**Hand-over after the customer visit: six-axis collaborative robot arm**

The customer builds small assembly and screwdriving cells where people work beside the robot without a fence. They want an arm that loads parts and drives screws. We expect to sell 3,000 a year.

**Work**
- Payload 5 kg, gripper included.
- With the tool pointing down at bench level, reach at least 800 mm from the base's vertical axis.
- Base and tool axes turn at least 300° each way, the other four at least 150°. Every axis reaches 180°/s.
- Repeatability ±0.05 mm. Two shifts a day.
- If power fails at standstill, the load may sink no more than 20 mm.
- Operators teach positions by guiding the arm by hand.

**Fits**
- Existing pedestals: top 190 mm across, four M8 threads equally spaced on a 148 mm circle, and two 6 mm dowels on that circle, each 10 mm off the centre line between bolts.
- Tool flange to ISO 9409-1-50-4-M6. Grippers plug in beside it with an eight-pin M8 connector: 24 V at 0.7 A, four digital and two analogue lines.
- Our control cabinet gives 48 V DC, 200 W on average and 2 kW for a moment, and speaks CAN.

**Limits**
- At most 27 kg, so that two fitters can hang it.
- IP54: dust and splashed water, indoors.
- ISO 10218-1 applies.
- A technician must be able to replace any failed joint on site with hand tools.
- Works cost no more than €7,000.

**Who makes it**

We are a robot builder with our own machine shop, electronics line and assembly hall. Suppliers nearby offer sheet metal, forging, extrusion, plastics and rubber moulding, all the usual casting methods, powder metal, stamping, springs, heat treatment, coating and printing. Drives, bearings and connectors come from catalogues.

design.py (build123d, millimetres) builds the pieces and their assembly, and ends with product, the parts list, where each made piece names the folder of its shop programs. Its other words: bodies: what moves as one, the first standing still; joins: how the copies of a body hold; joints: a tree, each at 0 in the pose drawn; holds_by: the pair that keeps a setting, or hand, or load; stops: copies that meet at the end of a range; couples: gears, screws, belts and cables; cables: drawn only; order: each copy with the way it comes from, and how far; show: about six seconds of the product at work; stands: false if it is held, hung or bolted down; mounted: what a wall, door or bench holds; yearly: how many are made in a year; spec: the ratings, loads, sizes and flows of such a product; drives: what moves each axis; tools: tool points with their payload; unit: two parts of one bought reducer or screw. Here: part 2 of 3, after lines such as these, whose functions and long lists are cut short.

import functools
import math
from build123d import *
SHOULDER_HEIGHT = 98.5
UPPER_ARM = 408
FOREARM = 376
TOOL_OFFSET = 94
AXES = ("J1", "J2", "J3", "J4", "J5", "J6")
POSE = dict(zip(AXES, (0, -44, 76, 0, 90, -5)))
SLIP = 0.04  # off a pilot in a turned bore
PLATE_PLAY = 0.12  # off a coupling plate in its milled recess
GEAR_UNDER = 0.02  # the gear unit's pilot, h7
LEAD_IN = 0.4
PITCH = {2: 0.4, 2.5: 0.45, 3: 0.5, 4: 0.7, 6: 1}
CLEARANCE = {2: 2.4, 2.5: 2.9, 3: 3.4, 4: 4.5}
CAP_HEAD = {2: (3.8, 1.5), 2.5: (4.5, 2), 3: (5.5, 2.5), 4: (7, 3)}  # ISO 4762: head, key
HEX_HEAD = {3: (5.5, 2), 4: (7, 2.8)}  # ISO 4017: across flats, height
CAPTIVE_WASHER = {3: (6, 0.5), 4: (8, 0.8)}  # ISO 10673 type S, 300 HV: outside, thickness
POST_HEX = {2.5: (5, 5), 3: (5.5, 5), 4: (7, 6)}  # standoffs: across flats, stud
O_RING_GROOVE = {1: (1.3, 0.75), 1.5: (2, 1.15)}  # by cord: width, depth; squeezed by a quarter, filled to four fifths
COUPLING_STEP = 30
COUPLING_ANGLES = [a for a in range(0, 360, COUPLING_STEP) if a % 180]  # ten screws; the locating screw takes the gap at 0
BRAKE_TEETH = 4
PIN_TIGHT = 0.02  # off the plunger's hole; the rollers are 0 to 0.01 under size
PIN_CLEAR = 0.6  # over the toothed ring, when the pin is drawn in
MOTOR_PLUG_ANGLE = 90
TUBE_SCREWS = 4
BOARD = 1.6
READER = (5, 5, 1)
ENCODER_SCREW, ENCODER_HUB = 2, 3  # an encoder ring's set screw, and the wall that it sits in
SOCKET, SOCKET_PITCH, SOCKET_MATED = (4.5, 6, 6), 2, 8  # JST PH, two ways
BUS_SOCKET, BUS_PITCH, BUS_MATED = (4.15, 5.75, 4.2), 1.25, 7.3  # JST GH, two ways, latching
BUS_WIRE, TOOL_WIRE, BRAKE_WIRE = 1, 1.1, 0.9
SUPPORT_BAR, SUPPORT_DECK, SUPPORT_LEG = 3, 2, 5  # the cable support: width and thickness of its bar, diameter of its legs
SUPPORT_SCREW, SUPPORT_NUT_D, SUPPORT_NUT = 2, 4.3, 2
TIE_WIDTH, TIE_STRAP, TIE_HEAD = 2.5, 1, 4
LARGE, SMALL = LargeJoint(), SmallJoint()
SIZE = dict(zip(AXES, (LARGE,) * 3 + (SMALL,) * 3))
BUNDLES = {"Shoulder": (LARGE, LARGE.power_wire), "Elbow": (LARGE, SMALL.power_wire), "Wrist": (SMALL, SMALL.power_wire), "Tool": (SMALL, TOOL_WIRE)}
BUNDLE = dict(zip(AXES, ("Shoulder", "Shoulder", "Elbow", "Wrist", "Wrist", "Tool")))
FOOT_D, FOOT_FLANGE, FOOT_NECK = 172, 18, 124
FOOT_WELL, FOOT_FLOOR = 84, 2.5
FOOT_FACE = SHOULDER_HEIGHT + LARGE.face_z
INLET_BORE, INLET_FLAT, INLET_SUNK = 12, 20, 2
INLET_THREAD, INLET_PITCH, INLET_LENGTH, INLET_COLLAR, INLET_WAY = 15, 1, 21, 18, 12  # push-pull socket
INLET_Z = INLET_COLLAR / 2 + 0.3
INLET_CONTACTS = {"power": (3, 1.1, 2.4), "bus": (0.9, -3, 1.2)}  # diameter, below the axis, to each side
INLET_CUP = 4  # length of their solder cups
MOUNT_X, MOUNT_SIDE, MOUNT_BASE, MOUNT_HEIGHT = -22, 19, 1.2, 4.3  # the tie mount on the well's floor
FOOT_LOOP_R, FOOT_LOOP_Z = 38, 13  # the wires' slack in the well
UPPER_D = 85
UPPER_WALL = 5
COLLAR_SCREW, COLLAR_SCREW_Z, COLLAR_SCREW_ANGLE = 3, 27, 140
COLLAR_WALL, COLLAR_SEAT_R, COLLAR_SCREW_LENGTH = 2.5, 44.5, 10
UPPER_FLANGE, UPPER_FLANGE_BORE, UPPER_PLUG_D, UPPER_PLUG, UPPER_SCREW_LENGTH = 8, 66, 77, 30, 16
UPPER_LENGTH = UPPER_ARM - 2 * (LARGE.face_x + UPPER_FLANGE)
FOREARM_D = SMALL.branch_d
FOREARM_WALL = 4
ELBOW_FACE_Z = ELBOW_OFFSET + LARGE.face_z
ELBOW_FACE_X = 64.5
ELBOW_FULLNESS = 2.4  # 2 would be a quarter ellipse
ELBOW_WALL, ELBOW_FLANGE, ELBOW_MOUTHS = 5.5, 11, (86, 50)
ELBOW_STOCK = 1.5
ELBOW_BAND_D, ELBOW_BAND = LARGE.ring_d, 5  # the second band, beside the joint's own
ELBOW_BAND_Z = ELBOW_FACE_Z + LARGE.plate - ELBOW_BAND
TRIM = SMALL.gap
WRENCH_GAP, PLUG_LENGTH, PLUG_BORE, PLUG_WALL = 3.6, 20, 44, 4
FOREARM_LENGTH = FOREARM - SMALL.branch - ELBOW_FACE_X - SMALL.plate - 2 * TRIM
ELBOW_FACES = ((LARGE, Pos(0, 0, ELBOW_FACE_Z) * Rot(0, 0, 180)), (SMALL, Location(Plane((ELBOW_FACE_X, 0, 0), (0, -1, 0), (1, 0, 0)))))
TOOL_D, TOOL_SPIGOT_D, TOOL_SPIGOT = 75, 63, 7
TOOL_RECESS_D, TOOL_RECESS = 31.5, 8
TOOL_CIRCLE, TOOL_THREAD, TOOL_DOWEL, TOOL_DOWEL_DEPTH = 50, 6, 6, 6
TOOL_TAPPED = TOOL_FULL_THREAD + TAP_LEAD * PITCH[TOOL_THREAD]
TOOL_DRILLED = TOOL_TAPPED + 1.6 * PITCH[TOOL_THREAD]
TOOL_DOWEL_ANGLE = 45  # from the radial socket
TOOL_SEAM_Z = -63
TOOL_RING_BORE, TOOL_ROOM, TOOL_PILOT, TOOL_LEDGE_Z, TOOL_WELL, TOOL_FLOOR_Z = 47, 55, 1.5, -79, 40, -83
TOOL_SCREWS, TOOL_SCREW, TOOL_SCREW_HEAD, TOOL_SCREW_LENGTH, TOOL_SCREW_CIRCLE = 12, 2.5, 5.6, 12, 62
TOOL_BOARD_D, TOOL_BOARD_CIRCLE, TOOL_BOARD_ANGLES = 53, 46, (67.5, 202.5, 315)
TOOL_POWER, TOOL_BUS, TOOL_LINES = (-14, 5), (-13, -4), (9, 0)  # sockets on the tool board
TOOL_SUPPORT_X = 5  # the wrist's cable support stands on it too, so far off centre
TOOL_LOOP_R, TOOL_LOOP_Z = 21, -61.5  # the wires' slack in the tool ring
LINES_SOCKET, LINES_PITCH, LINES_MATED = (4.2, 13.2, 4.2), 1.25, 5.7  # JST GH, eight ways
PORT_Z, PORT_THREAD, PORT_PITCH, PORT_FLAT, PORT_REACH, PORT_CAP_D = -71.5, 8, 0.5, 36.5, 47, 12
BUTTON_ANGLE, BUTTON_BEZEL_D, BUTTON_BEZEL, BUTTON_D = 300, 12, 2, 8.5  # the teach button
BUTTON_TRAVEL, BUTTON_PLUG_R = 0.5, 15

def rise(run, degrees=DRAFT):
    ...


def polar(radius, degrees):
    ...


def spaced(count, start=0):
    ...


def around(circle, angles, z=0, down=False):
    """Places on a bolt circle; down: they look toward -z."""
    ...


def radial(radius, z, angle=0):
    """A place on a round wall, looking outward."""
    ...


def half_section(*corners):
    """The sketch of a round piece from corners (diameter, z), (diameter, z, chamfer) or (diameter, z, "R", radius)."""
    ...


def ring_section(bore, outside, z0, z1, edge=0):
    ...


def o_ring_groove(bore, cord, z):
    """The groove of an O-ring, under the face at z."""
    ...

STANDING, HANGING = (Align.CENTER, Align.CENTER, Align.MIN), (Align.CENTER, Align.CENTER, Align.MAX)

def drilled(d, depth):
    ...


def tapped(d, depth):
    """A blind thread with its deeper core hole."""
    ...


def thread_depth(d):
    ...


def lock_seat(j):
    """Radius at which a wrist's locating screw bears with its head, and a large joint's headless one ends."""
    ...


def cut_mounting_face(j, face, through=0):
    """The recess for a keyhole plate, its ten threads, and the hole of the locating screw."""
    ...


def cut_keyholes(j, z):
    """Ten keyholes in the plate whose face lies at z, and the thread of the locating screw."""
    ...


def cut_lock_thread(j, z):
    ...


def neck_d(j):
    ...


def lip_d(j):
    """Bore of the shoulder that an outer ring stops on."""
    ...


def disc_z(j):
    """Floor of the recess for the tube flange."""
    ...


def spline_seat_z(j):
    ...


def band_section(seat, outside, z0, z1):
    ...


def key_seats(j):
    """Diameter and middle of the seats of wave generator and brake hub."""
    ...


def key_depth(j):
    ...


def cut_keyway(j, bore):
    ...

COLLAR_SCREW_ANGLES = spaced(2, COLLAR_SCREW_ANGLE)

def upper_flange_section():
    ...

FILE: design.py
def make_upper_arm_flange():
    with BuildPart() as flange:
        revolve(upper_flange_section(), Axis.Z)
        with Locations(*around(LARGE.bolt_circle, COUPLING_ANGLES, UPPER_FLANGE)):
            drilled(CLEARANCE[LARGE.screw], UPPER_FLANGE)
        cut_lock_thread(LARGE, 0)
        with Locations(*[radial(UPPER_PLUG_D / 2, COLLAR_SCREW_Z, angle) for angle in COLLAR_SCREW_ANGLES]):
            drilled(COLLAR_SCREW, COLLAR_SCREW_LENGTH)
    return flange.part


def tube_section(outside, wall, length, seat, depth):
    """A tube with a bored seat in each end."""
    bore, far = outside - 2 * wall, length - depth
    return half_section((seat, 0, LEAD_IN), (outside, 0), (outside, length), (seat, length, LEAD_IN), (seat, far), (bore, far), (bore, depth), (seat, depth))


UPPER_TUBE = (UPPER_D, UPPER_WALL, UPPER_LENGTH, UPPER_PLUG_D, UPPER_PLUG + 0.5)
UPPER_HOLES = [radial(UPPER_D / 2, z, side * angle) for side, z in ((1, COLLAR_SCREW_Z - UPPER_FLANGE), (-1, UPPER_LENGTH - COLLAR_SCREW_Z + UPPER_FLANGE))
               for angle in COLLAR_SCREW_ANGLES]


def make_upper_arm_tube():
    with BuildPart() as tube:
        revolve(tube_section(*UPPER_TUBE), Axis.Z)
        with Locations(*UPPER_HOLES):
            drilled(CLEARANCE[COLLAR_SCREW], UPPER_WALL)
    return tube.part


def elbow_bend(end_x, end_z, big, small, fullness):
    """A loft through round sections that fan about the inner corner, from radius big at end_z down to small at end_x."""
    sections = []
    for step in range(13):
        c, s = (abs(v) for v in polar(1, 7.5 * step))
        full = (c**fullness + s**fullness) ** (-1 / fullness)
        inner, outer = (Vector(end_x - (end_x - side * big) * c * full, 0, end_z - (end_z - side * small) * s * full) for side in (1, -1))
        middle, along = (inner + outer) / 2, (inner - outer) / 2
        rim = [middle + along * u + Vector(0, along.length * v, 0) for u, v in (polar(1, a) for a in range(0, 361, 45))]
        sections.append(Wire([Edge.make_three_point_arc(*rim[k:k + 3]) for k in (0, 2, 4, 6)]))
    return Solid.make_loft(sections)


@functools.cache
def elbow_skin():
    return elbow_bend(ELBOW_FACE_X + SMALL.plate + ELBOW_STOCK, ELBOW_FACE_Z + LARGE.plate + ELBOW_STOCK, LARGE.nose / 2, FOREARM_D / 2, ELBOW_FULLNESS)


@functools.cache
def elbow_room():
    """The sand core with its two prints: it leaves a flange inside each end"""
    with BuildPart() as room:
        add(elbow_bend(ELBOW_FACE_X - ELBOW_FLANGE, ELBOW_FACE_Z - ELBOW_FLANGE, LARGE.nose / 2 - ELBOW_WALL, FOREARM_D / 2 - ELBOW_WALL, 2))
        for (j, face), bore in zip(ELBOW_FACES, ELBOW_MOUTHS):
            recess, end = j.plate_d - 2 * ELBOW_STOCK, j.plate + 20
            revolve(face * half_section((0, -ELBOW_FLANGE - 1), (bore, -ELBOW_FLANGE - 1), (bore, ELBOW_STOCK), (recess, ELBOW_STOCK), (recess, end), (0, end)), face.z_axis)
    return room.part


def make_elbow():
    with BuildPart() as elbow:
        add(elbow_skin())
        add(elbow_room(), mode=Mode.SUBTRACT)
        for j, face in ELBOW_FACES:
            cut_mounting_face(j, face)
        revolve(ring_section(ELBOW_BAND_D, LARGE.barrel, ELBOW_BAND_Z, ELBOW_BAND_Z + LARGE.plate), Axis.Z, mode=Mode.SUBTRACT)
    return elbow.part


def forearm_flange_section():
    j = SMALL
    land, end = j.plate + WRENCH_GAP, j.plate + TRIM + PLUG_LENGTH
    outside, hollow = j.plate_d - PLATE_PLAY, j.plate_d - 2 * PLUG_WALL
    return half_section((PLUG_BORE, 0, 0.5), (outside, 0, LEAD_IN), (outside, j.plate), (neck_d(j), j.plate), (neck_d(j), land), (outside, land),
                        (outside, end, 0.6), (hollow, end, 0.5), (hollow, land + 5), (PLUG_BORE, land + 5))


def make_forearm_flange():
    with BuildPart() as flange:
        revolve(forearm_flange_section(), Axis.Z)
        cut_keyholes(SMALL, 0)
    return flange.part


FOREARM_TUBE = (FOREARM_D, FOREARM_WALL, FOREARM_LENGTH, SMALL.plate_d, PLUG_LENGTH)


def make_forearm_tube():
    with BuildPart() as tube:
        revolve(tube_section(*FOREARM_TUBE), Axis.Z)
    return tube.part


def make_elbow_band():
    with BuildPart() as band:
        revolve(band_section(ELBOW_BAND_D, LARGE.nose + 0.6, 0, ELBOW_BAND), Axis.Z)
    return band.part


def make_trim_ring():
    with BuildPart() as ring:
        revolve(band_section(SMALL.plate_d, FOREARM_D + 0.6, 0, TRIM), Axis.Z)
    return ring.part


# ================================================================ tool end
TOOL_SCREW_ANGLES = spaced(TOOL_SCREWS, COUPLING_STEP / 2)


def tool_ring_section():
    j, pilot = SMALL, TOOL_SEAM_Z - TOOL_PILOT
    return half_section((TOOL_RING_BORE, pilot), (TOOL_ROOM - SLIP, pilot, 0.3), (TOOL_ROOM - SLIP, TOOL_SEAM_Z), (TOOL_D, TOOL_SEAM_Z, 0.3), (TOOL_D, j.plate_z),
                        (j.plate_d, j.plate_z, LEAD_IN), (j.plate_d, j.face_z), (TOOL_RING_BORE, j.face_z, 0.5))


def make_tool_ring():
    j, cone = SMALL, (TOOL_SCREW_HEAD - TOOL_SCREW) / 2
    with BuildPart() as ring:
        revolve(tool_ring_section(), Axis.Z)
        cut_mounting_face(j, Pos(0, 0, j.face_z), through=j.face_z - TOOL_SEAM_Z)
        with Locations(*around(TOOL_SCREW_CIRCLE, TOOL_SCREW_ANGLES, j.face_z)):
            drilled(CLEARANCE[TOOL_SCREW], j.face_z - TOOL_SEAM_Z)
            Cone(TOOL_SCREW / 2, TOOL_SCREW_HEAD / 2, cone, align=HANGING, mode=Mode.SUBTRACT)
    return ring.part


def tool_body_section():
    face, step = -TOOL_OFFSET, TOOL_SPIGOT - TOOL_OFFSET
    return half_section((0, face + TOOL_RECESS), (TOOL_RECESS_D, face + TOOL_RECESS), (TOOL_RECESS_D, face, 0.5), (TOOL_SPIGOT_D, face, 0.8), (TOOL_SPIGOT_D, step),
                        (TOOL_D, step, "R", 2), (TOOL_D, TOOL_SEAM_Z, 0.3), (TOOL_ROOM, TOOL_SEAM_Z, LEAD_IN), (TOOL_ROOM, TOOL_LEDGE_Z), (TOOL_WELL, TOOL_LEDGE_Z),
                        (TOOL_WELL, TOOL_FLOOR_Z), (0, TOOL_FLOOR_Z))


PORT, BUTTON = (radial(PORT_FLAT, PORT_Z, angle) for angle in (0, BUTTON_ANGLE))


def make_tool_body():
    with BuildPart() as body:
        revolve(tool_body_section(), Axis.Z)
        with Locations(*around(TOOL_CIRCLE, spaced(4, TOOL_DOWEL_ANGLE + 45), -TOOL_OFFSET, down=True)):
            drilled(TOOL_THREAD, TOOL_TAPPED)
            drilled(TOOL_THREAD - PITCH[TOOL_THREAD], TOOL_DRILLED)
        with Locations(*around(TOOL_CIRCLE, [TOOL_DOWEL_ANGLE], -TOOL_OFFSET, down=True)):
            drilled(TOOL_DOWEL, TOOL_DOWEL_DEPTH)
        with Locations(*around(TOOL_SCREW_CIRCLE, TOOL_SCREW_ANGLES, TOOL_SEAM_Z)):
            tapped(TOOL_SCREW, thread_depth(TOOL_SCREW) + 0.5)
        with Locations(*around(TOOL_BOARD_CIRCLE, TOOL_BOARD_ANGLES, TOOL_LEDGE_Z)):
            tapped(TOOL_SCREW, thread_depth(TOOL_SCREW) - 1)
        with Locations(PORT, BUTTON):
            drilled(PORT_THREAD, PORT_FLAT - TOOL_ROOM / 2 + 1)
            Cylinder(PORT_CAP_D / 2 + 0.5, 2, align=STANDING, mode=Mode.SUBTRACT)
    return body.part


# ================================================================ bought: gear unit, motor, bearings, seals
def roller_groove(j, play):
    """The raceway that the crossed rollers fill, from its rear edge to its front edge."""
    middle, half = (j.race_z + j.seat_z - j.brim) / 2, j.screw - 1
    return (j.race_d + play, middle + half), (j.race_d + play + 2 * half, middle), (j.race_d + play, middle - half)


def make_roller_outer_ring(j):
    with BuildPart() as ring:
        back = j.seat_z - j.brim
        revolve(half_section((j.race_d + 0.1, j.race_z), (j.gear_d - GEAR_UNDER, j.race_z, 0.3), (j.gear_d - GEAR_UNDER, back), (j.race_d + 0.1, back), *roller_groove(j, 0.1)), Axis.Z)
        with Locations(*around(j.gear_circle, j.rib_angles, back)):
            drilled(CLEARANCE[j.screw], j.gear_length)
    return ring.part


def spline_threads(j):
    return around(j.spline_circle, spaced(j.spline_screws, 180 / j.spline_screws), j.spline_z + j.spline_width, down=True)


def make_roller_inner_ring(j):
    with BuildPart() as ring:
        front, back = j.spline_z + j.spline_width, j.seat_z - j.brim - 1
        revolve(half_section((j.pitch_d + 2, front), (j.pitch_d + 2, back, 1), (j.race_d, back), *roller_groove(j, 0), (j.race_d, front)), Axis.Z)
        with Locations(*spline_threads(j)):
            drilled(j.screw, thread_depth(j.screw))
    return ring.part


def make_circular_spline(j):
    with BuildPart() as ring:
        revolve(ring_section(j.pitch_d + 0.2, j.spline_d, j.spline_z, j.spline_z + j.spline_width, LEAD_IN), Axis.Z)
        with Locations(*spline_threads(j)):
            Hole(CLEARANCE[j.screw] / 2)
    return ring.part


def make_flexspline(j):
    """A hat: toothed tube, diaphragm, and the brim that is bolted to the housing, with its O-ring's groove inside the screws."""
    outside, inside, front, brim = j.pitch_d - 0.2, j.pitch_d - 1.4, j.spline_z + 0.5, j.seat_z - j.brim
    with BuildPart() as hat:
        revolve(half_section((inside, front), (outside, front), (outside, brim + 0.6, "R", 1), (j.race_d + 2, brim + 0.6), (j.race_d + 2, brim), (j.gear_d - GEAR_UNDER, brim),
                             (j.gear_d - GEAR_UNDER, j.seat_z, LEAD_IN), (j.brim_bore, j.seat_z), (j.brim_bore, brim + 1.2), (inside, brim + 1.2, "R", 1.6)), Axis.Z)
        revolve(o_ring_groove(j.brim_o_ring, j.cord, j.seat_z), Axis.Z, mode=Mode.SUBTRACT)
        with Locations(*around(j.gear_circle, j.rib_angles, j.seat_z)):
            drilled(CLEARANCE[j.screw], j.brim)
    return hat.part


def make_wave_generator(j):
    front, back, outside = j.spline_z + 0.5, j.spline_z + j.spline_width, j.pitch_d - 1.6
    track, ball = 0.84 * j.pitch_d, 0.06 * j.pitch_d
    with BuildPart() as cam:
        revolve(half_section((j.cam_bore, j.cam_z), (j.cam_bore + 10, j.cam_z), (j.cam_bore + 10, front), (track - ball, front), (track - ball, front + ball), (track + ball, front + ball),
                             (track + ball, front), (outside, front), (outside, back), (j.cam_bore + 8, back), (j.cam_bore + 8, j.cam_z + j.cam_hub), (j.cam_bore, j.cam_z + j.cam_hub, LEAD_IN)), Axis.Z)
        cut_keyway(j, j.cam_bore)
    return cam.part


STATOR_SLOTS, ROTOR_POLES, AIR_GAP = 18, 20, 0.6


def make_stator(j):
    with BuildPart() as stack:
        revolve(ring_section(j.stator_bore, j.stator_d, 0, j.stack), Axis.Z)
        chamfer(stack.edges().filter_by(GeomType.CIRCLE).group_by(SortBy.RADIUS)[-1], 0.3)
        with PolarLocations(j.stator_bore / 2, STATOR_SLOTS):
            Box(2.4, 1.2, j.stack, align=STANDING, mode=Mode.SUBTRACT)
    return stack.part


def make_windings(j):
    inner, outer = j.stator_bore + 2.6, j.stator_d - 2 * j.stator_rim
    with BuildPart() as windings:
        for root, tip in ((0, -j.winding), (j.stack, j.stack + j.winding)):
            revolve(half_section((inner, root), (outer, root), (outer, tip, 1.2), (inner, tip, 1.2)), Axis.Z)
            with Locations(*around((inner + outer) / 2, spaced(STATOR_SLOTS), tip)):
                Box(outer - inner, 0.8, 1.5 * j.winding, mode=Mode.SUBTRACT)
    return windings.part


def make_magnet_ring(j):
    outside = j.stator_bore - 2 * AIR_GAP
    with BuildPart() as rotor:
        revolve(ring_section(j.magnet_bore, outside, -2, j.stack + 2, 0.3), Axis.Z)
        with Locations(*around(outside, spaced(ROTOR_POLES), j.stack / 2)):
            Box(4, 0.5, j.stack + 4, mode=Mode.SUBTRACT)
    return rotor.part


def make_bearing_inner(j):
    with BuildPart() as ring:
        revolve(half_section((j.journal, 0, 0.3), (j.inner_ring_d, 0), (j.inner_ring_d, j.bearing_width), (j.journal, j.bearing_width, 0.3)), Axis.Z)
    return ring.part


def make_bearing_outer(j):
    """Outer ring, balls and shields as one"""
    with BuildPart() as ring:
        revolve(ring_section(j.inner_ring_d + 0.1, j.bearing_d, 0, j.bearing_width, 0.3), Axis.Z)
    return ring.part


def ball_track(j, play):
    """Between the rings of the bearing that carries the cable tube in the rotor's tail, close under the output encoder."""
    d, middle = j.tube_ring_d + play, j.tube_bearing_width / 2
    return (d, 0), (d, middle - 0.6), (d - 0.6, middle), (d, middle + 0.6), (d, 2 * middle)


def make_tube_bearing_inner(j):
    with BuildPart() as ring:
        revolve(half_section((j.tube_d, 0, 0.2), *ball_track(j, 0), (j.tube_d, j.tube_bearing_width, 0.2)), Axis.Z)
    return ring.part


def make_tube_bearing_outer(j):
    """Outer ring, balls and shields as one"""
    with BuildPart() as ring:
        revolve(half_section((j.tube_bearing_d, 0, 0.2), (j.tube_bearing_d, j.tube_bearing_width, 0.2), *ball_track(j, 0.02)[::-1]), Axis.Z)
    return ring.part


def make_lip_seal(shaft, outside, width):
    """The air side lies on z = 0; the lip looks toward the grease."""
    with BuildPart() as seal:
        revolve(half_section((shaft + 1.6, 0), (outside, 0, 0.3), (outside, width), (outside - 1.8, width), (outside - 1.8, 1), (shaft + 2.6, 1),
                             (shaft + 1.4, 0.85 * width), (shaft, 0.75 * width), (shaft, 0.6 * width)), Axis.Z)
    return seal.part


def make_o_ring(bore, cord):
    with BuildPart() as ring:
        Torus((bore + cord) / 2, cord / 2)
    return ring.part


def wave_spring(bore, outside, strip, height, waves):
    wave = (height - strip) / 2
    rims = [Edge.make_spline([(*polar(d / 2, a), wave + polar(wave, waves * a)[0]) for a in range(0, 360, 10)], periodic=True) for d in (bore, outside)]
    with BuildPart() as spring:
        extrude(Face.make_surface_from_curves(*rims), amount=strip, dir=(0, 0, 1))
    return spring.part


def make_wave_washer(j):
    return wave_spring(lip_d(j), j.bearing_d - 0.4, j.washer, j.washer_height, 4)


def make_clutch_spring(j):
    return wave_spring(j.clutch_bore, j.brake_d, j.clutch_strip, j.clutch_spring, 3)


def make_key(j):
    with BuildPart() as key:
        with BuildSketch():
            SlotOverall(j.key_length, j.key)
        extrude(amount=j.key)
    return key.part


def make_circlip(groove, thickness):
    inner, back = groove / 2, 1.1 + groove / 12
    with BuildPart() as clip:
        with BuildSketch():
            with Locations((0, back / 4)):
                Circle(inner + 0.75 * back)
            with Locations((0, -inner - 1)):
                RectangleRounded(10, 4.4, 1.5)
                Rectangle(3.3, 8, mode=Mode.SUBTRACT)
                with GridLocations(6.6, 1, 2, 1):
                    Circle(0.85, mode=Mode.SUBTRACT)
            Circle(inner, mode=Mode.SUBTRACT)
        extrude(amount=thickness)
    return clip.part


# ================================================================ bought: brake solenoid, encoders, connectors
def pin_tip(j):
    """The brake pin's end, drawn in, measured from the solenoid's seat."""
    return j.clutch_z + PIN_CLEAR - j.deck_z


def make_solenoid(j):
    chamber = j.solenoid_d / 2 + 0.1
    with BuildPart() as can:
        revolve(half_section((j.pin + 0.1, -j.rear), (j.solenoid_thread, -j.rear, LEAD_IN), (j.solenoid_thread, 0), (j.solenoid_d, 0), (j.solenoid_d, j.solenoid_height, 0.5),
                             (0, j.solenoid_height), (0, j.solenoid_height - 2), (chamber, j.solenoid_height - 2), (chamber, 1), (j.pin + 0.1, 1)), Axis.Z)
    return can.part


def make_plunger(j):
    seat, hole = pin_tip(j) + j.pin_length, j.pin - PIN_TIGHT
    with BuildPart() as plunger:
        revolve(half_section((0, seat), (hole, seat), (hole, 1 + j.stroke, 0.3), (j.solenoid_d / 2, 1 + j.stroke),
                             (j.solenoid_d / 2, j.solenoid_height - 2), (0, j.solenoid_height - 2)), Axis.Z)
    return plunger.part


def make_brake_pin(j):
    end = pin_tip(j) + j.pin_length
    with BuildPart() as pin:
        revolve(half_section((0, pin_tip(j)), (j.pin, pin_tip(j), 0.1), (j.pin, end, 0.1), (0, end)), Axis.Z)
    return pin.part


def encoder_screw(bore, height):
    return radial(bore / 2 + ENCODER_HUB, height - ENCODER_SCREW, 235)


def make_encoder_ring(j, bore, height):
    """The magnetised face lies on z = 0. With its set screw slack it comes off, and frees the board or the rear plate under it."""
    with BuildPart() as ring:
        Cylinder(j.encoder_d / 2, 1.5, align=STANDING)
        Cylinder(bore / 2 + ENCODER_HUB, height, align=STANDING)
        Hole(bore / 2)
        chamfer(ring.edges().filter_by(GeomType.CIRCLE).group_by(SortBy.RADIUS)[0], 0.15)
        with Locations(encoder_screw(bore, height)):
            drilled(ENCODER_SCREW, ENCODER_HUB + 1)
    return ring.part


def make_encoder_reader():
    with BuildPart() as chip:
        Box(*READER, align=STANDING)
    return chip.part


def make_terminal(j):
    """Two screw terminals; the wires enter from +x."""
    deep, wide, high = j.terminal
    with BuildPart() as block:
        Box(deep, wide, high, align=STANDING)
        chamfer(block.edges().filter_by(Axis.Y).group_by(Axis.Z)[-1], deep / 5)
        for side in (1, -1):
            with Locations((0, side * j.terminal_pitch / 2, high)):
                drilled(0.7 * j.terminal_pitch, 2)
            with Locations((deep / 2, side * j.terminal_pitch / 2, j.terminal_entry)):
                Box(3, j.power_wire + 0.6, j.power_wire + 0.8, mode=Mode.SUBTRACT)
    return block.part


def plug_outline(deep, wide):
    """The nose of a plug, with the rib that keys it."""
    with BuildSketch() as nose:
        Rectangle(deep - 1.2, wide - 1.2)
        Rectangle(deep / 2, 1.2, align=(Align.MIN, Align.CENTER))
    return nose.sketch


def make_socket(deep, wide, high, plug=None):
    """plug: its plug's width, if that is less than its own."""
    with BuildPart() as socket:
        Box(deep, wide, high, align=STANDING)
        extrude(Pos(0, 0, 1.5) * plug_outline(deep, plug or wide), amount=high, mode=Mode.SUBTRACT)
    return socket.part


def make_plug(deep, wide, high, mated):
    with BuildPart() as plug:
        extrude(Pos(0, 0, 1.5) * plug_outline(deep, wide), amount=high - 1.5)
        with Locations((0, 0, high)):
            Box(deep, wide, mated - high, align=STANDING)
    return plug.part


def make_base_socket():
    """Its collar seats and seals on the foot's flat. The plug's key enters one way only, and its latches catch in the groove.
    Each wire is soldered into the cup of its own contact and sleeved before the socket is screwed in."""
    face, floor, groove = INLET_SUNK - 0.2, -INLET_LENGTH / 2, INLET_BORE + 1.2
    with BuildPart() as socket:
        revolve(half_section((0, -INLET_LENGTH), (INLET_THREAD, -INLET_LENGTH, 0.5), (INLET_THREAD, 0), (INLET_COLLAR, 0), (INLET_COLLAR, face, 0.5), (INLET_BORE, face, LEAD_IN),
                             (INLET_BORE, -3), (groove, -3), (groove, -5), (INLET_BORE, -5), (INLET_BORE, floor), (0, floor)), Axis.Z)
        with Locations((-INLET_BORE / 2, 0, face)):
            Box(1.6, 2, 4, align=HANGING, mode=Mode.SUBTRACT)
        with Locations((0, 0, face)):
            Box(1.5, 2 * INLET_COLLAR, 0.8, align=HANGING, mode=Mode.SUBTRACT)  # for the driver
        for contact, x, y in INLET_CONTACTS.values():
            with Locations((x, y), (x, -y)):
                with Locations((0, 0, floor)):
                    Cylinder(contact / 2, 6, align=STANDING)
                with Locations((0, 0, -INLET_LENGTH)):
                    Cylinder(contact / 2, INLET_CUP, align=HANGING)
                    drilled(0.8 * contact, INLET_CUP)
    return socket.part


PORT_COLLAR, PORT_NOSE, PORT_TAIL = 2, 7, 9.5


def make_tool_socket():
    with BuildPart() as socket:
        Cylinder(PORT_THREAD / 2, PORT_TAIL, align=HANGING)
        with BuildSketch():
            RegularPolygon(5, 6, major_radius=False)
        extrude(amount=PORT_COLLAR)
        Cylinder(PORT_THREAD / 2, PORT_COLLAR + PORT_NOSE, align=STANDING)
        with Locations((0, 0, PORT_COLLAR + PORT_NOSE)):
            drilled(PORT_THREAD - 2, 5)
    return socket.part


def make_socket_cap():
    top = PORT_REACH - PORT_FLAT
    with BuildPart() as cap:
        revolve(half_section((PORT_THREAD, PORT_COLLAR), (PORT_CAP_D, PORT_COLLAR), (PORT_CAP_D, top, 0.8), (0, top), (0, top - 1), (PORT_THREAD, top - 1)), Axis.Z)
        with PolarLocations(PORT_CAP_D / 2, 24):
            Box(0.6, 0.6, 2 * top, rotation=(0, 0, 45), mode=Mode.SUBTRACT)
    return cap.part


def button_profile(play, travel):
    """Head, stem and the foot that keeps the button captive; with play and travel, the room that they move in"""
    back, stem, foot = BUTTON_BEZEL / 2 - travel, PORT_THREAD / 2 + play, PORT_THREAD - 2 + play
    return (BUTTON_D + play, back), (stem, back), (stem, -2), (foot, -2), (foot, -3 - travel), (0, -3 - travel)


def make_button_case():
    with BuildPart() as case:
        revolve(half_section((0, -PORT_TAIL), (PORT_THREAD, -PORT_TAIL, LEAD_IN), (PORT_THREAD, 0), (BUTTON_BEZEL_D, 0), (BUTTON_BEZEL_D, BUTTON_BEZEL, 0.8),
                             (BUTTON_D + 0.1, BUTTON_BEZEL), *button_profile(0.1, BUTTON_TRAVEL)), Axis.Z)
    return case.part


def make_teach_button():
    face = BUTTON_BEZEL + BUTTON_TRAVEL
    with BuildPart() as button:
        revolve(half_section(*button_profile(0, 0)[::-1], (BUTTON_D, face, "R", 0.5), (0, face)), Axis.Z)
    return button.part


# ================================================================ bought: fasteners
def cut_hex_socket(key, top, depth):
    with BuildSketch(Plane.XY.offset(top)) as hexagon:
        RegularPolygon(key / 2, 6, major_radius=False)
    extrude(hexagon.sketch, amount=-depth, mode=Mode.SUBTRACT)


def make_cap_screw(d, length):
    head, key = CAP_HEAD[d]
    with BuildPart() as screw:
        revolve(half_section((0, -length), (d, -length, 0.12 * d), (d, 0), (head, 0), (head, d, 0.1 * d), (0, d)), Axis.Z)
        cut_hex_socket(key, d, 0.55 * d)
    return screw.part


def make_hex_screw(d, length):
    """With its captive washer, which bridges the keyhole's slot and still passes its wide end."""
    (flats, height), (washer_d, washer) = HEX_HEAD[d], CAPTIVE_WASHER[d]
    with BuildPart() as screw:
        revolve(half_section((0, washer - length), (d, washer - length, 0.12 * d), (d, 0), (washer_d, 0), (washer_d, washer), (0, washer)), Axis.Z)
        with BuildSketch(Plane.XY.offset(washer)):
            RegularPolygon(flats / 2, 6, major_radius=False, rotation=30)
        extrude(amount=height)
    return screw.part


def make_countersunk_screw():
    d, length = TOOL_SCREW, TOOL_SCREW_LENGTH
    with BuildPart() as screw:
        revolve(half_section((0, -length), (d, -length, 0.1 * d), (d, (d - TOOL_SCREW_HEAD) / 2), (TOOL_SCREW_HEAD, 0), (0, 0)), Axis.Z)
        cut_hex_socket(1.5, 0, 1.1)
    return screw.part


def make_button_screw():
    d, length, head, height = COLLAR_SCREW, COLLAR_SCREW_LENGTH, 1.9 * COLLAR_SCREW, 0.55 * COLLAR_SCREW  # ISO 7380
    with BuildPart() as screw:
        with BuildSketch(Plane.XZ):
            with BuildLine():
                shank = Polyline((0.4 * d, height), (0, height), (0, -length), (0.38 * d, -length), (d / 2, 0.12 * d - length), (d / 2, 0), (head / 2, 0), (head / 2, 0.25))
                RadiusArc(shank @ 0, shank @ 1, 1.1 * d)
            make_face()
        revolve(axis=Axis.Z)
        cut_hex_socket(2, height, 1.1)
    return screw.part


def make_set_screw(d, length):
    with BuildPart() as screw:
        revolve(half_section((0, -length), (d, -length, 0.12 * d), (d, 0), (0, 0)), Axis.Z)
        cut_hex_socket(d / 2, 0, 0.7 * d)
    return screw.part


def make_standoff(d, length):
    flats, stud = POST_HEX[d]
    with BuildPart() as standoff:
        with BuildSketch():
            RegularPolygon(flats / 2, 6, major_radius=False, rotation=30)
        extrude(amount=length)
        Cylinder(d / 2, stud, align=HANGING)
        with Locations((0, 0, length)):
            drilled(d, stud + 1)
    return standoff.part


def make_support_nut():
    with BuildPart() as nut:
        revolve(ring_section(SUPPORT_SCREW, SUPPORT_NUT_D, 0, SUPPORT_NUT), Axis.Z)
    return nut.part


def make_tie_mount():
    with BuildPart() as mount:
        with BuildSketch():
            RectangleRounded(MOUNT_SIDE, MOUNT_SIDE, 1.5)
        extrude(amount=MOUNT_BASE)
        Box(MOUNT_SIDE / 2, 2 * LARGE.power_wire, MOUNT_HEIGHT, align=STANDING)
        with Locations((0, 0, MOUNT_BASE)):
            Box(TIE_WIDTH + 0.5, MOUNT_SIDE, MOUNT_HEIGHT - SUPPORT_DECK - MOUNT_BASE, align=STANDING, mode=Mode.SUBTRACT)
    return mount.part


def make_cable_tie(j, power):
    """Drawn tight round the support's tongue, whose top lies at z = 0, the power wires on it and the bus pair on those."""
    half = [(j.power_wire, -SUPPORT_DECK), (j.power_wire, 0), (power + 0.1, 0.8 * power), (BUS_WIRE, power + BUS_WIRE)]
    with BuildPart() as tie:
        with BuildSketch(Plane.YZ):
            inside = Polygon(*half, *[(-y, z) for y, z in reversed(half)], align=None)
            offset(amount=TIE_STRAP)
            add(inside, mode=Mode.SUBTRACT)
        extrude(amount=TIE_WIDTH / 2, both=True)
        with Locations((0, j.power_wire + 0.7 * TIE_STRAP, -SUPPORT_DECK)):
            Box(TIE_HEAD, TIE_HEAD, TIE_HEAD, align=(Align.CENTER, Align.MIN, Align.MIN))
    return tie.part

# ================================================================ the chain of frames
FLIP = Rot(180, 0, 0)
FOOT_COUPLING = Pos(0, 0, FOOT_FACE)  # the cable way runs under the gap in its screws
HOUSING, OUTPUT = {}, {}  # each module's frame, and the same frame turning with its output flange


def coupled(j):
    """From an output flange's frame to the mounting face that it lies on."""
    return Pos(0, 0, j.face_z)


OUTPUT["J1"] = FOOT_COUPLING * coupled(LARGE).inverse()
HOUSING["J1"] = Pos(0, 0, SHOULDER_HEIGHT) * Rot(0, 0, POSE["J1"])
OUTPUT["J2"] = HOUSING["J1"] * LARGE.face * coupled(LARGE).inverse()
HOUSING["J2"] = OUTPUT["J2"] * Rot(0, 0, POSE["J2"])
HOUSING["J3"] = HOUSING["J2"] * Pos(UPPER_ARM, 0, 0) * Rot(0, 0, 180)
OUTPUT["J3"] = HOUSING["J3"] * Rot(0, 0, POSE["J3"])
ELBOW = OUTPUT["J3"] * coupled(LARGE) * ELBOW_FACES[0][1].inverse()
HOUSING["J4"] = ELBOW * Pos(FOREARM, 0, 0) * Rot(0, 180, 0)
OUTPUT["J4"] = HOUSING["J4"] * Rot(0, 0, POSE["J4"])
HOUSING["J5"] = OUTPUT["J4"] * coupled(SMALL) * SMALL.face.inverse()
OUTPUT["J5"] = HOUSING["J5"] * Rot(0, 0, POSE["J5"])
HOUSING["J6"] = OUTPUT["J5"] * coupled(SMALL) * SMALL.face.inverse()
OUTPUT["J6"] = TOOL = HOUSING["J6"] * Rot(0, 0, POSE["J6"])
COLLARS = {axis: HOUSING[axis] * LARGE.face for axis in ("J2", "J3")}
FOREARM_ENDS = {"elbow end": ELBOW * ELBOW_FACES[1][1], "wrist end": HOUSING["J4"] * SMALL.face}

LINKS = ("foot", "shoulder", "upper arm", "forearm", "wrist 1", "wrist 2", "tool")
# J1 and J2 stand on their output flanges and turn their housings; the others turn their flanges.
HOUSING_LINK = dict(zip(AXES, ("shoulder", "upper arm", "upper arm", "forearm", "wrist 1", "wrist 2")))
OUTPUT_LINK = dict(zip(AXES, ("foot", "shoulder", "forearm", "wrist 1", "wrist 2", "tool")))


def board_places(j):
    """Connectors and encoder readers, in the drive board's frame. All sockets are on the face under the cap."""
    half, (x, y) = j.terminal[0] / 2, j.fused_outlet
    return {
        "window power": Pos(j.window_terminal_r - half, 0, BOARD),
        "tube power": j.outlet * Pos(-j.tube_terminal_r - half, 0, BOARD),
        "fused power": j.outlet * Pos(x - SMALL.terminal[0] / 2, y, BOARD),
        "window bus": Pos(*j.window_bus, BOARD),
        "tube bus": j.outlet * Pos(*j.tube_bus, BOARD),
        **{brake: Rot(0, 0, plug) * Pos(j.lead_lane - 7 * BRAKE_WIRE, 0, BOARD) for brake, (_, plug) in j.brakes.items()},
        "motor": radial(j.motor_plug_r, BOARD + j.motor_plug[0] / 2, MOTOR_PLUG_ANGLE),
        "motor reader": Pos(0, j.reader_r, 0) * FLIP,
        "output reader": Pos(j.reader_r, 0, BOARD),  # two readers face each other across the ring, so a shift of it cancels
        "opposite reader": Pos(-j.reader_r, 0, BOARD) * Rot(0, 0, 180),
    }


PLACES = {}  # piece: [(station, body, place), ...], in the order of its copies


def put(piece, station, body, *places):
    PLACES.setdefault(piece, []).extend((station, body, place) for place in places)


def place_module(axis):
    j, here = SIZE[axis], Pos()
    groove = O_RING_GROOVE[j.cord][1]
    on_board = {name: Pos(0, 0, j.board_z) * place for name, place in board_places(j).items()}
    stack, solenoids = Pos(0, 0, j.stack_z), around(2 * j.solenoid_r, [angle for angle, _ in j.brakes.values()], j.deck_z)
    bearings = [Pos(0, 0, j.bearing_z), Pos(0, 0, j.rear_bearing_z)]
    bus, brake, readers = ([place for name, place in on_board.items() if name.endswith(kind)] for kind in ("bus", "brake", "reader"))
    motor_ring, output_ring, tube_bearing = Pos(0, 0, j.motor_ring_z) * FLIP, Pos(0, 0, j.output_ring_z), [Pos(0, 0, j.tube_bearing_z)]
    fixed = {
        "housing": [here], "cap": [here], "cap gasket": [j.rim_plane().location], "rear plate": [here],
        "roller outer ring": [here], "flexspline": [here], "stator": [stack], "windings": [stack], "bearing outer": bearings,
        "shaft seal": [Pos(0, 0, j.seat_z + j.seal_width) * FLIP], "wave washer": [Pos(0, 0, j.washer_z)], "solenoid": solenoids,
        "drive board": [Pos(0, 0, j.board_z)], "terminal": [on_board["window power"], on_board["tube power"]],
        "motor socket": [on_board["motor"]], "motor plug": [on_board["motor"]], "cable support": [j.outlet], "wire grip": [Pos(0, 0, j.rear_z)],
        "brim O-ring": [Pos(0, 0, j.seat_z - groove / 2)],
        "gear screw": around(j.gear_circle, j.rib_angles, j.race_z, down=True), "plate screw": around(j.rear_circle, j.rear_angles, j.deck_z),
        "spacer": around(j.spacer_circle, j.spacer_angles, j.deck_z), "board screw": around(j.spacer_circle, j.spacer_angles, j.parts_z),
        "post": around(j.post_circle, j.post_angles, j.deck_z), "cap screw": around(j.post_circle, j.post_angles, j.cap_seat_z),
        "support screw": [j.outlet * Pos(*leg, j.support_z) for leg in j.legs],
    }
    output = {
        "output flange": [here], "roller inner ring": [here], "circular spline": [here], "tube flange": [here], "cable tube": [here], "sliding ring": [here],
        "sealing band": [Pos(0, 0, j.plate_z)], "nose seal": [Pos(0, 0, j.spline_z - j.seal_width)], "output encoder ring": [output_ring],
        "cable bush": [Pos(0, 0, j.tube_z[0]) * FLIP, Pos(0, 0, j.tube_z[1])], "tube bearing inner": tube_bearing, "spline O-ring": [Pos(0, 0, j.spline_z - groove / 2)],
        "flange screw": around(j.spline_circle, spaced(j.spline_screws, 180 / j.spline_screws), spline_seat_z(j), down=True),
        "tube screw": around(j.disc_circle, spaced(TUBE_SCREWS), disc_z(j) - j.disc, down=True),
    }
    rotor = {
        "rotor shaft": [here], "wave generator": [here], "magnet ring": [stack], "bearing inner": bearings, "brake hub": [here],
        "key": [radial(d / 2 - key_depth(j), z) for d, z in key_seats(j)], "circlip": [Pos(0, 0, j.cam_z - j.clip)],
        "preload ring": [Pos(0, 0, j.preload_z)], "clutch spring": [Pos(0, 0, j.clutch_spring_z)], "clutch nut": [Pos(0, 0, j.nut_z)],
        "motor encoder ring": [motor_ring], "tube bearing outer": tube_bearing,
    }
    for pieces, body, frame in ((fixed, HOUSING_LINK[axis], HOUSING[axis]), (output, OUTPUT_LINK[axis], OUTPUT[axis]),
                                (rotor, f"{axis} rotor", HOUSING[axis]), ({"toothed ring": [Pos(0, 0, j.toothed_z) * Rot(0, 0, 90 / BRAKE_TEETH)]}, f"{axis} brake star", HOUSING[axis]),  # drawn with no tooth under a pin
                                *[({"plunger": [at], "brake pin": [at]}, f"{axis} {name} pin", HOUSING[axis]) for name, at in zip(j.brakes, solenoids)]):
        for piece, places in pieces.items():
            put(f"{j.size} {piece}", axis, body, *[frame * place for place in places])
    for piece, places in {
        "Signal socket": brake, "Signal plug": brake, "Bus socket": bus, "Bus plug": bus, "Encoder reader": readers, "Outlet terminal": [on_board["fused power"]],
        "Support nut": [j.outlet * Pos(*leg, j.board_z) * FLIP for leg in j.legs], f"{BUNDLE[axis]} cable tie": [j.outlet * Pos(j.tie_x, 0, j.support_z)],
    }.items():
        put(piece, axis, HOUSING_LINK[axis], *[HOUSING[axis] * place for place in places])
    put("Encoder screw", axis, f"{axis} rotor", HOUSING[axis] * motor_ring * encoder_screw(j.shaft_tail, j.motor_ring))
    put("Encoder screw", axis, OUTPUT_LINK[axis], OUTPUT[axis] * output_ring * encoder_screw(j.tube_seat, j.encoder_height))
    place_coupling(j, axis, OUTPUT_LINK[axis], OUTPUT[axis] * coupled(j))


def place_coupling(j, station, body, face):
    put(f"{j.size} coupling screw", station, body, *[face * place for place in around(j.bolt_circle, COUPLING_ANGLES, j.plate)])
    seat = ELBOW_BAND_D / 2 - 0.2 if station == "J3" else lock_seat(j)  # at J3 it lies under the elbow's band
    put(f"{j.size} locating screw", station, body, face * radial(seat, j.plate / 2))


for axis in AXES:
    place_module(axis)
INLET = radial(FOOT_D / 2 - INLET_SUNK, INLET_Z, 180)
put("Foot", "foot", "foot", Pos())
put("Base socket", "foot", "foot", INLET)
put("Tie mount", "foot", "foot", Pos(MOUNT_X, 0, FOOT_FLOOR))
put("Shoulder cable tie", "foot", "foot", Pos(MOUNT_X, 0, FOOT_FLOOR + MOUNT_HEIGHT))
put("Upper arm tube", "upper arm", "upper arm", COLLARS["J2"] * Pos(0, 0, UPPER_FLANGE))
for axis, face in COLLARS.items():
    for piece, places in {
        "Upper arm flange": [Pos()], "Upper arm screw": around(LARGE.bolt_circle, COUPLING_ANGLES, UPPER_FLANGE),
        "Large locating screw": [radial(lock_seat(LARGE), LARGE.plate / 2)], "Collar": [Rot(0, 0, COLLAR_SCREW_ANGLE)],
        "Collar screw": [radial(COLLAR_SEAT_R, COLLAR_SCREW_Z, angle) for angle in COLLAR_SCREW_ANGLES],
    }.items():
        put(piece, f"{axis} collar", "upper arm", *[face * place for place in places])
put("Elbow", "elbow", "forearm", ELBOW)
put("Elbow band", "elbow", "forearm", ELBOW * Pos(0, 0, ELBOW_BAND_Z))
put("Forearm tube", "forearm", "forearm", FOREARM_ENDS["elbow end"] * Pos(0, 0, SMALL.plate + TRIM))
for station, face in FOREARM_ENDS.items():
    put("Forearm flange", station, "forearm", face)
    put("Trim ring", station, "forearm", face * Pos(0, 0, SMALL.plate))
    place_coupling(SMALL, station, "forearm", face)
TOOL_PARTS_Z = TOOL_LEDGE_Z + BOARD
BUTTON_PLUG = Rot(0, 0, BUTTON_ANGLE) * Pos(BUTTON_PLUG_R, 0, TOOL_PARTS_Z)
TOOL_PLUGS = {kind: Pos(*at, TOOL_PARTS_Z) * Rot(0, 0, 180) for kind, at in (("power", TOOL_POWER), ("bus", TOOL_BUS))}
TOOL_SUPPORT = Pos(TOOL_SUPPORT_X, 0, TOOL_PARTS_Z - SMALL.parts_z)
for piece, places in {
    "Tool ring": [Pos()], "Tool body": [Pos()], "Tool board": [Pos(0, 0, TOOL_LEDGE_Z)],
    "Tool screw": around(TOOL_SCREW_CIRCLE, TOOL_SCREW_ANGLES, SMALL.face_z), "Small board screw": around(TOOL_BOARD_CIRCLE, TOOL_BOARD_ANGLES, TOOL_PARTS_Z),
    "Tool socket": [PORT], "Socket cap": [PORT], "Button case": [BUTTON],
    "Signal socket": [TOOL_PLUGS["power"]], "Signal plug": [TOOL_PLUGS["power"]], "Bus socket": [TOOL_PLUGS["bus"], BUTTON_PLUG], "Bus plug": [TOOL_PLUGS["bus"], BUTTON_PLUG],
    "Small cable support": [TOOL_SUPPORT], "Tool cable tie": [TOOL_SUPPORT * Pos(SMALL.tie_x, 0, SMALL.support_z)],
    "Small support screw": [TOOL_SUPPORT * Pos(*leg, SMALL.support_z) for leg in SMALL.legs], "Support nut": [TOOL_SUPPORT * Pos(*leg, SMALL.board_z) * FLIP for leg in SMALL.legs],
    "Lines socket": [Pos(*TOOL_LINES, TOOL_PARTS_Z)], "Lines plug": [Pos(*TOOL_LINES, TOOL_PARTS_Z)],
}.items():
    put(piece, "tool", "tool", *[TOOL * place for place in places])
put("Teach button", "tool", "teach button", TOOL * BUTTON)


def copies(piece, shape):
    return [place * shape for _, _, place in PLACES[piece]]


def named(station, *pieces):
    """The copies of these pieces at one station; at a joint, a piece of its own size goes without "Large" or "Small"."""
    full = [piece if piece in PLACES else f"{SIZE[station].size} {piece}" for piece in pieces]
    return [f"{piece}-{n}" for piece in full for n, (at, _, _) in enumerate(PLACES[piece], 1) if at == station]


def brake_parts(axis):
    """Each brake's name, with its solenoid, plunger and pin."""
    return zip(SIZE[axis].brakes, *[named(axis, piece) for piece in ("solenoid", "plunger", "brake pin")])


def point(frame, x=0, y=0, z=0):
    return list((frame * Pos(x, y, z)).position)


def way(frame, x=0, y=0, z=0):
    return list(Vector(point(frame, x, y, z)) - frame.position)


# ================================================================ wiring
WIRES = (("red", "power", 1), ("black", "power", -1), ("blue", "bus", 1), ("white", "bus", -1))


def wire_size(power, kind):
    return power if kind == "power" else BUS_WIRE


def run(body, frame, corners, d):
    """A wire's points and directions along straights that meet in bends of just over three diameters."""
    at = [Vector(point(frame, *corner)) for corner in corners]
    legs = [(b - a).normalized() for a, b in zip(at, at[1:])]
    stops = [(at[0], legs[0])]
    for corner, before, after in zip(at[1:], legs, legs[1:]):
        back = rise(3.1 * d, before.get_angle(after) / 2)
        stops += [(corner - before * back, before), (corner + after * back, after)]
    stops.append((at[-1], legs[-1]))
    return [[body, list(p), list(heading)] for p, heading in stops]


def backward(stops):
    return [[body, p, [-v for v in heading]] for body, p, heading in reversed(stops)]


def wire_end(j, end, kind, side):
    """Where a wire enters its terminal or plug, in the module's frame."""
    place, block = Pos(0, 0, j.board_z) * board_places(j)[f"{end} {kind}"], SMALL if end == "fused" else j
    return place * (Pos(block.terminal[0] / 2, side * block.terminal_pitch / 2, block.terminal_entry) if kind == "power" else Pos(0, side * BUS_PITCH / 2, BUS_MATED))


def in_bundle(power, kind, side):
    """A wire's place among the four."""
    return -0.4 * power if kind == "power" else 1.1, side * (wire_size(power, kind) / 2 + 0.05)


def through_tube(axis, kind, side):
    """From the board, over the cable support and down the cable tube to the flange.
    The wires lie loose in the tube and both bushes: they twist from the tie on the support to the next tie or grip, out in the other link."""
    j, power = BUNDLES[BUNDLE[axis]]
    d, (x, y) = wire_size(power, kind), in_bundle(power, kind, side)
    end = j.outlet.inverse() * wire_end(j, "fused" if kind == "power" and power < j.power_wire else "tube", kind, side)
    arch = j.support_z + d / 2 + power * (kind == "bus")
    foot = point(end, 2.4 * j.power_wire if power == j.power_wire else 3 * d) if kind == "power" else (*point(end)[:2], arch)
    corners = [point(end), foot, (j.bar_x - SUPPORT_BAR / 2 - 2.4 * d, y, arch), (x, y, arch), (x, y, j.board_z)]
    return run(HOUSING_LINK[axis], HOUSING[axis] * j.outlet, corners, d) + run(OUTPUT_LINK[axis], OUTPUT[axis], [(x, y, j.spline_z), (x, y, j.face_z)], d)


def through_window(axis, kind, side):
    """From the board, down through the wire grip, and in a slack bend out of the middle of the mounting face."""
    j = SIZE[axis]
    end, (z, y) = wire_end(j, "window", kind, side).position, in_bundle(j.power_wire, kind, side)
    if kind == "power":
        corners = [end, (j.power_lane, end.Y, end.Z), (j.power_lane, y, j.deck_z), (j.power_lane, y, z)]
    else:
        arch, lane = end.Z + 4.5 - 0.7 * side, y - j.notch / 2 + 2.5
        corners = [end, (end.X, end.Y, arch), (j.bus_lane, lane, arch), (j.bus_lane, y, j.deck_z), (j.bus_lane, y, z)]
    return run(HOUSING_LINK[axis], HOUSING[axis], [*corners, (j.face_x, y, z)], wire_size(j.power_wire, kind))


def slack_loop(axis, kind, side, face, radius, high, saddle):
    """A wire's corners from the flange at height face, once round a loose loop, and along -x over the saddle (x, z) that it is tied to; the bus pair lies on the power wires."""
    power = BUNDLES[BUNDLE[axis]][1]
    (x, across), low, lift = in_bundle(power, kind, side), saddle[1] + power / 2, Vector(0, 0, (power + BUS_WIRE) / 2 * (kind == "bus"))
    middle = [Vector(0, 0, high), *[Vector(*polar(radius, angle), high) for angle in spaced(6)], Vector(0.4 * radius, 0, low), Vector(saddle[0], 0, low)]
    left = [Vector(0, 0, 1).cross(b - a).normalized() for a, b in zip(middle, middle[1:])]
    loop = [corner + (a + b) * across / (1 + a.dot(b)) + lift for corner, a, b in zip(middle[1:], left, left[1:] + left[-1:])]
    return [(x, across, face - 0.2), (x, across, high + lift.Z), *loop]


def to_base_socket(kind, side):
    """With the loop in the foot's well, J1's turn is spread over 400 mm."""
    _, x, y = INLET_CONTACTS[kind]
    loop = slack_loop("J1", kind, side, FOOT_FACE, FOOT_LOOP_R, FOOT_LOOP_Z, (-FOOT_WELL / 2, FOOT_FLOOR + MOUNT_HEIGHT))
    cup = [point(INLET, x, side * y, -INLET_LENGTH - n * INLET_CUP) for n in (2, 1)]
    return run("foot", Pos(), loop + cup, LARGE.power_wire if kind == "power" else 2 * BUS_WIRE)


def to_tool_board(kind, side):
    """The loop in the tool ring spreads J6's turn over 250 mm, and lets the tool end come off before it is unplugged."""
    pitch, mated = (SOCKET_PITCH, SOCKET_MATED) if kind == "power" else (BUS_PITCH, BUS_MATED)
    x, _, z = point(TOOL_SUPPORT, SMALL.bar_x, 0, SMALL.support_z)
    loop, pin = slack_loop("J6", kind, side, SMALL.face_z, TOOL_LOOP_R, TOOL_LOOP_Z, (x, z)), point(TOOL_PLUGS[kind], 0, side * pitch / 2, mated)
    return run("tool", TOOL, [*loop, (*pin[:2], loop[-1].Z), pin], wire_size(TOOL_WIRE, kind))


def harness():
    """Seven sections of four wires, from the base socket to the tool board."""
    for colour, kind, side in WIRES:
        thick, thin, fine = (wire_size(power, kind) for power in (LARGE.power_wire, SMALL.power_wire, TOOL_WIRE))
        tube = {axis: through_tube(axis, kind, side) for axis in AXES}
        window = {axis: through_window(axis, kind, side) for axis in AXES}
        x, y, z = point(ELBOW.inverse(), *tube["J3"][-1][1])
        bend = run("forearm", ELBOW, [(x, y, z - 5), (x, y, x), (ELBOW_FACE_X, y, x)], 4 * thin)
        for d, stops in ((thick, backward(tube["J1"] + to_base_socket(kind, side))), (thick, window["J1"] + backward(tube["J2"])), (thick, window["J2"] + backward(window["J3"])),
                         (thin, tube["J3"] + bend + backward(window["J4"])), (thin, tube["J4"] + backward(window["J5"])),
                         (thin, tube["J5"] + backward(window["J6"])), (fine, tube["J6"] + to_tool_board(kind, side))):
            yield {"d": d, "finish": f"{colour} plastic", "through": stops}


def module_leads(axis):
    """Three motor phases and a pair for every solenoid, each up through a notch in the board's rim to its plug on top."""
    j, body, frame = SIZE[axis], HOUSING_LINK[axis], HOUSING[axis]
    for phase in (-1, 0, 1):
        x, y, z = j.board_d / 2 - 1.5, phase * (j.motor_pitch - 0.5), j.parts_z + j.motor_plug[0] / 2
        corners = [(j.stator_d / 2 - j.stator_rim - 0.5, y, j.lead_z), (x, y, j.lead_z), (x, y, z), (j.motor_plug_r + j.motor_plug[2], y, z)]
        yield {"d": j.lead, "finish": "black plastic", "through": run(body, frame * Rot(0, 0, MOTOR_PLUG_ANGLE), corners, j.lead)}
    for brake, side in [(brake, side) for brake in j.brakes for side in (1, -1)]:
        solenoid_angle, plug_angle = j.brakes[brake]
        plug = Vector(point(Pos(0, 0, j.board_z) * board_places(j)[brake], 0, side * SOCKET_PITCH / 2, SOCKET_MATED))
        lane = Vector(point(Rot(0, 0, plug_angle), j.lead_lane, side * SOCKET_PITCH / 2, j.deck_z + 2.5))
        can, arch = Vector(*polar(j.solenoid_r, solenoid_angle), lane.Z), plug.Z + 3.5 * BRAKE_WIRE
        start = can + (lane - can).normalized().rotate(Axis.Z, 5 * side) * j.solenoid_d / 2
        yield {"d": BRAKE_WIRE, "finish": "yellow plastic", "through": run(body, frame, [start, lane, (lane.X, lane.Y, arch), (plug.X, plug.Y, arch), plug], BRAKE_WIRE)}


def button_leads():
    tail, mated = PORT_FLAT - PORT_TAIL, TOOL_PARTS_Z + BUS_MATED
    for y in (BUS_PITCH / 2, -BUS_PITCH / 2):
        corners = [(BUTTON_PLUG_R, y, mated), (BUTTON_PLUG_R, y, mated + 3), (tail - 6, y, mated + 3), (tail - 2, y, PORT_Z), (tail, y, PORT_Z)]
        yield {"d": BRAKE_WIRE, "finish": "orange plastic", "through": run("tool", TOOL * Rot(0, 0, BUTTON_ANGLE), corners, BRAKE_WIRE)}


def tool_lines():
    """Eight wires from the tool board to the radial socket."""
    tail, mated = PORT_FLAT - PORT_TAIL, TOOL_PARTS_Z + LINES_MATED
    for k in range(8):
        y, (u, v) = (k - 3.5) * LINES_PITCH, ((k // 2 - 1.5) * LINES_PITCH, PORT_Z + (-1) ** k)
        corners = [(TOOL_LINES[0], y, mated), (TOOL_LINES[0], y, mated + 3), (tail - 12, y, mated + 3), (tail - 3, u, v), (tail, u, v)]
        yield {"d": BRAKE_WIRE, "finish": ("white brown green yellow grey pink blue red".split()[k]) + " plastic", "through": run("tool", TOOL, corners, BRAKE_WIRE)}


# ================================================================ pieces
BODY_PAINT, CAP_PAINT, ANODISED = "#9d9d9d paint", "#505050 paint", "#484848 anodised aluminium"
DIE_CAST, BAR, FREE_CUTTING = "aluminium A380", "aluminium 6061-T6", "free-cutting steel 11SMnPb30"
HARD_BAR = "aluminium 7075-T6"  # where the screws' washers bear on the edges of keyholes


def made(name, material, finish, **more):
    return {name: {"folder": name.lower().replace(" ", "_"), "material": material, "finish": finish, **more}}


def bought(name, material, finish, grams, **more):
    return {"bought": name, "material": material, "finish": finish, "grams": grams, **more}


def thread(male, d, start, end, pitch=None):
    return {"male": male, "d": d, "pitch": pitch or PITCH[d], "from": start, "to": end}


def standoff(d, length, grams):
    flats, stud = POST_HEX[d]
    return bought(f"male-female hexagon standoff M{d} x {length} + {stud}, {flats} across flats, brass", "brass", "nickel", grams,
                  threads=[thread(True, d, [0, 0, 0], [0, 0, -stud]), thread(False, d, [0, 0, length], [0, 0, length - stud - 1])])


def encoder_ring(j, bore, height, track, grams):
    screw = encoder_screw(bore, height)
    return bought(f"magnetic encoder ring {j.encoder_d}, bore {bore}, {track}", "steel, bonded ferrite", "dark grey steel", grams,
                  threads=[thread(False, ENCODER_SCREW, point(screw), point(screw, z=-ENCODER_HUB))])


def terminal(j):
    amps, grams = (41, 9) if j is LARGE else (17.5, 1)
    return bought(f"board screw terminal, 2 ways, pitch {j.terminal_pitch}, {amps} A continuous", "PA6", "green plastic", grams)


def cap_screws(j):
    """Thread and length of a module's socket screws."""
    return {"gear screw": (j.screw, j.gear_screw_length), "flange screw": (j.screw, j.spline_screw_length), "plate screw": (j.screw, j.rear_screw_length),
            "tube screw": (j.disc_screw, j.disc_screw_length), "board screw": (j.spacer_screw, 6), "support screw": (SUPPORT_SCREW, j.support_screw_length),
            "cap screw": (j.screw, 2 * j.screw + 2)}
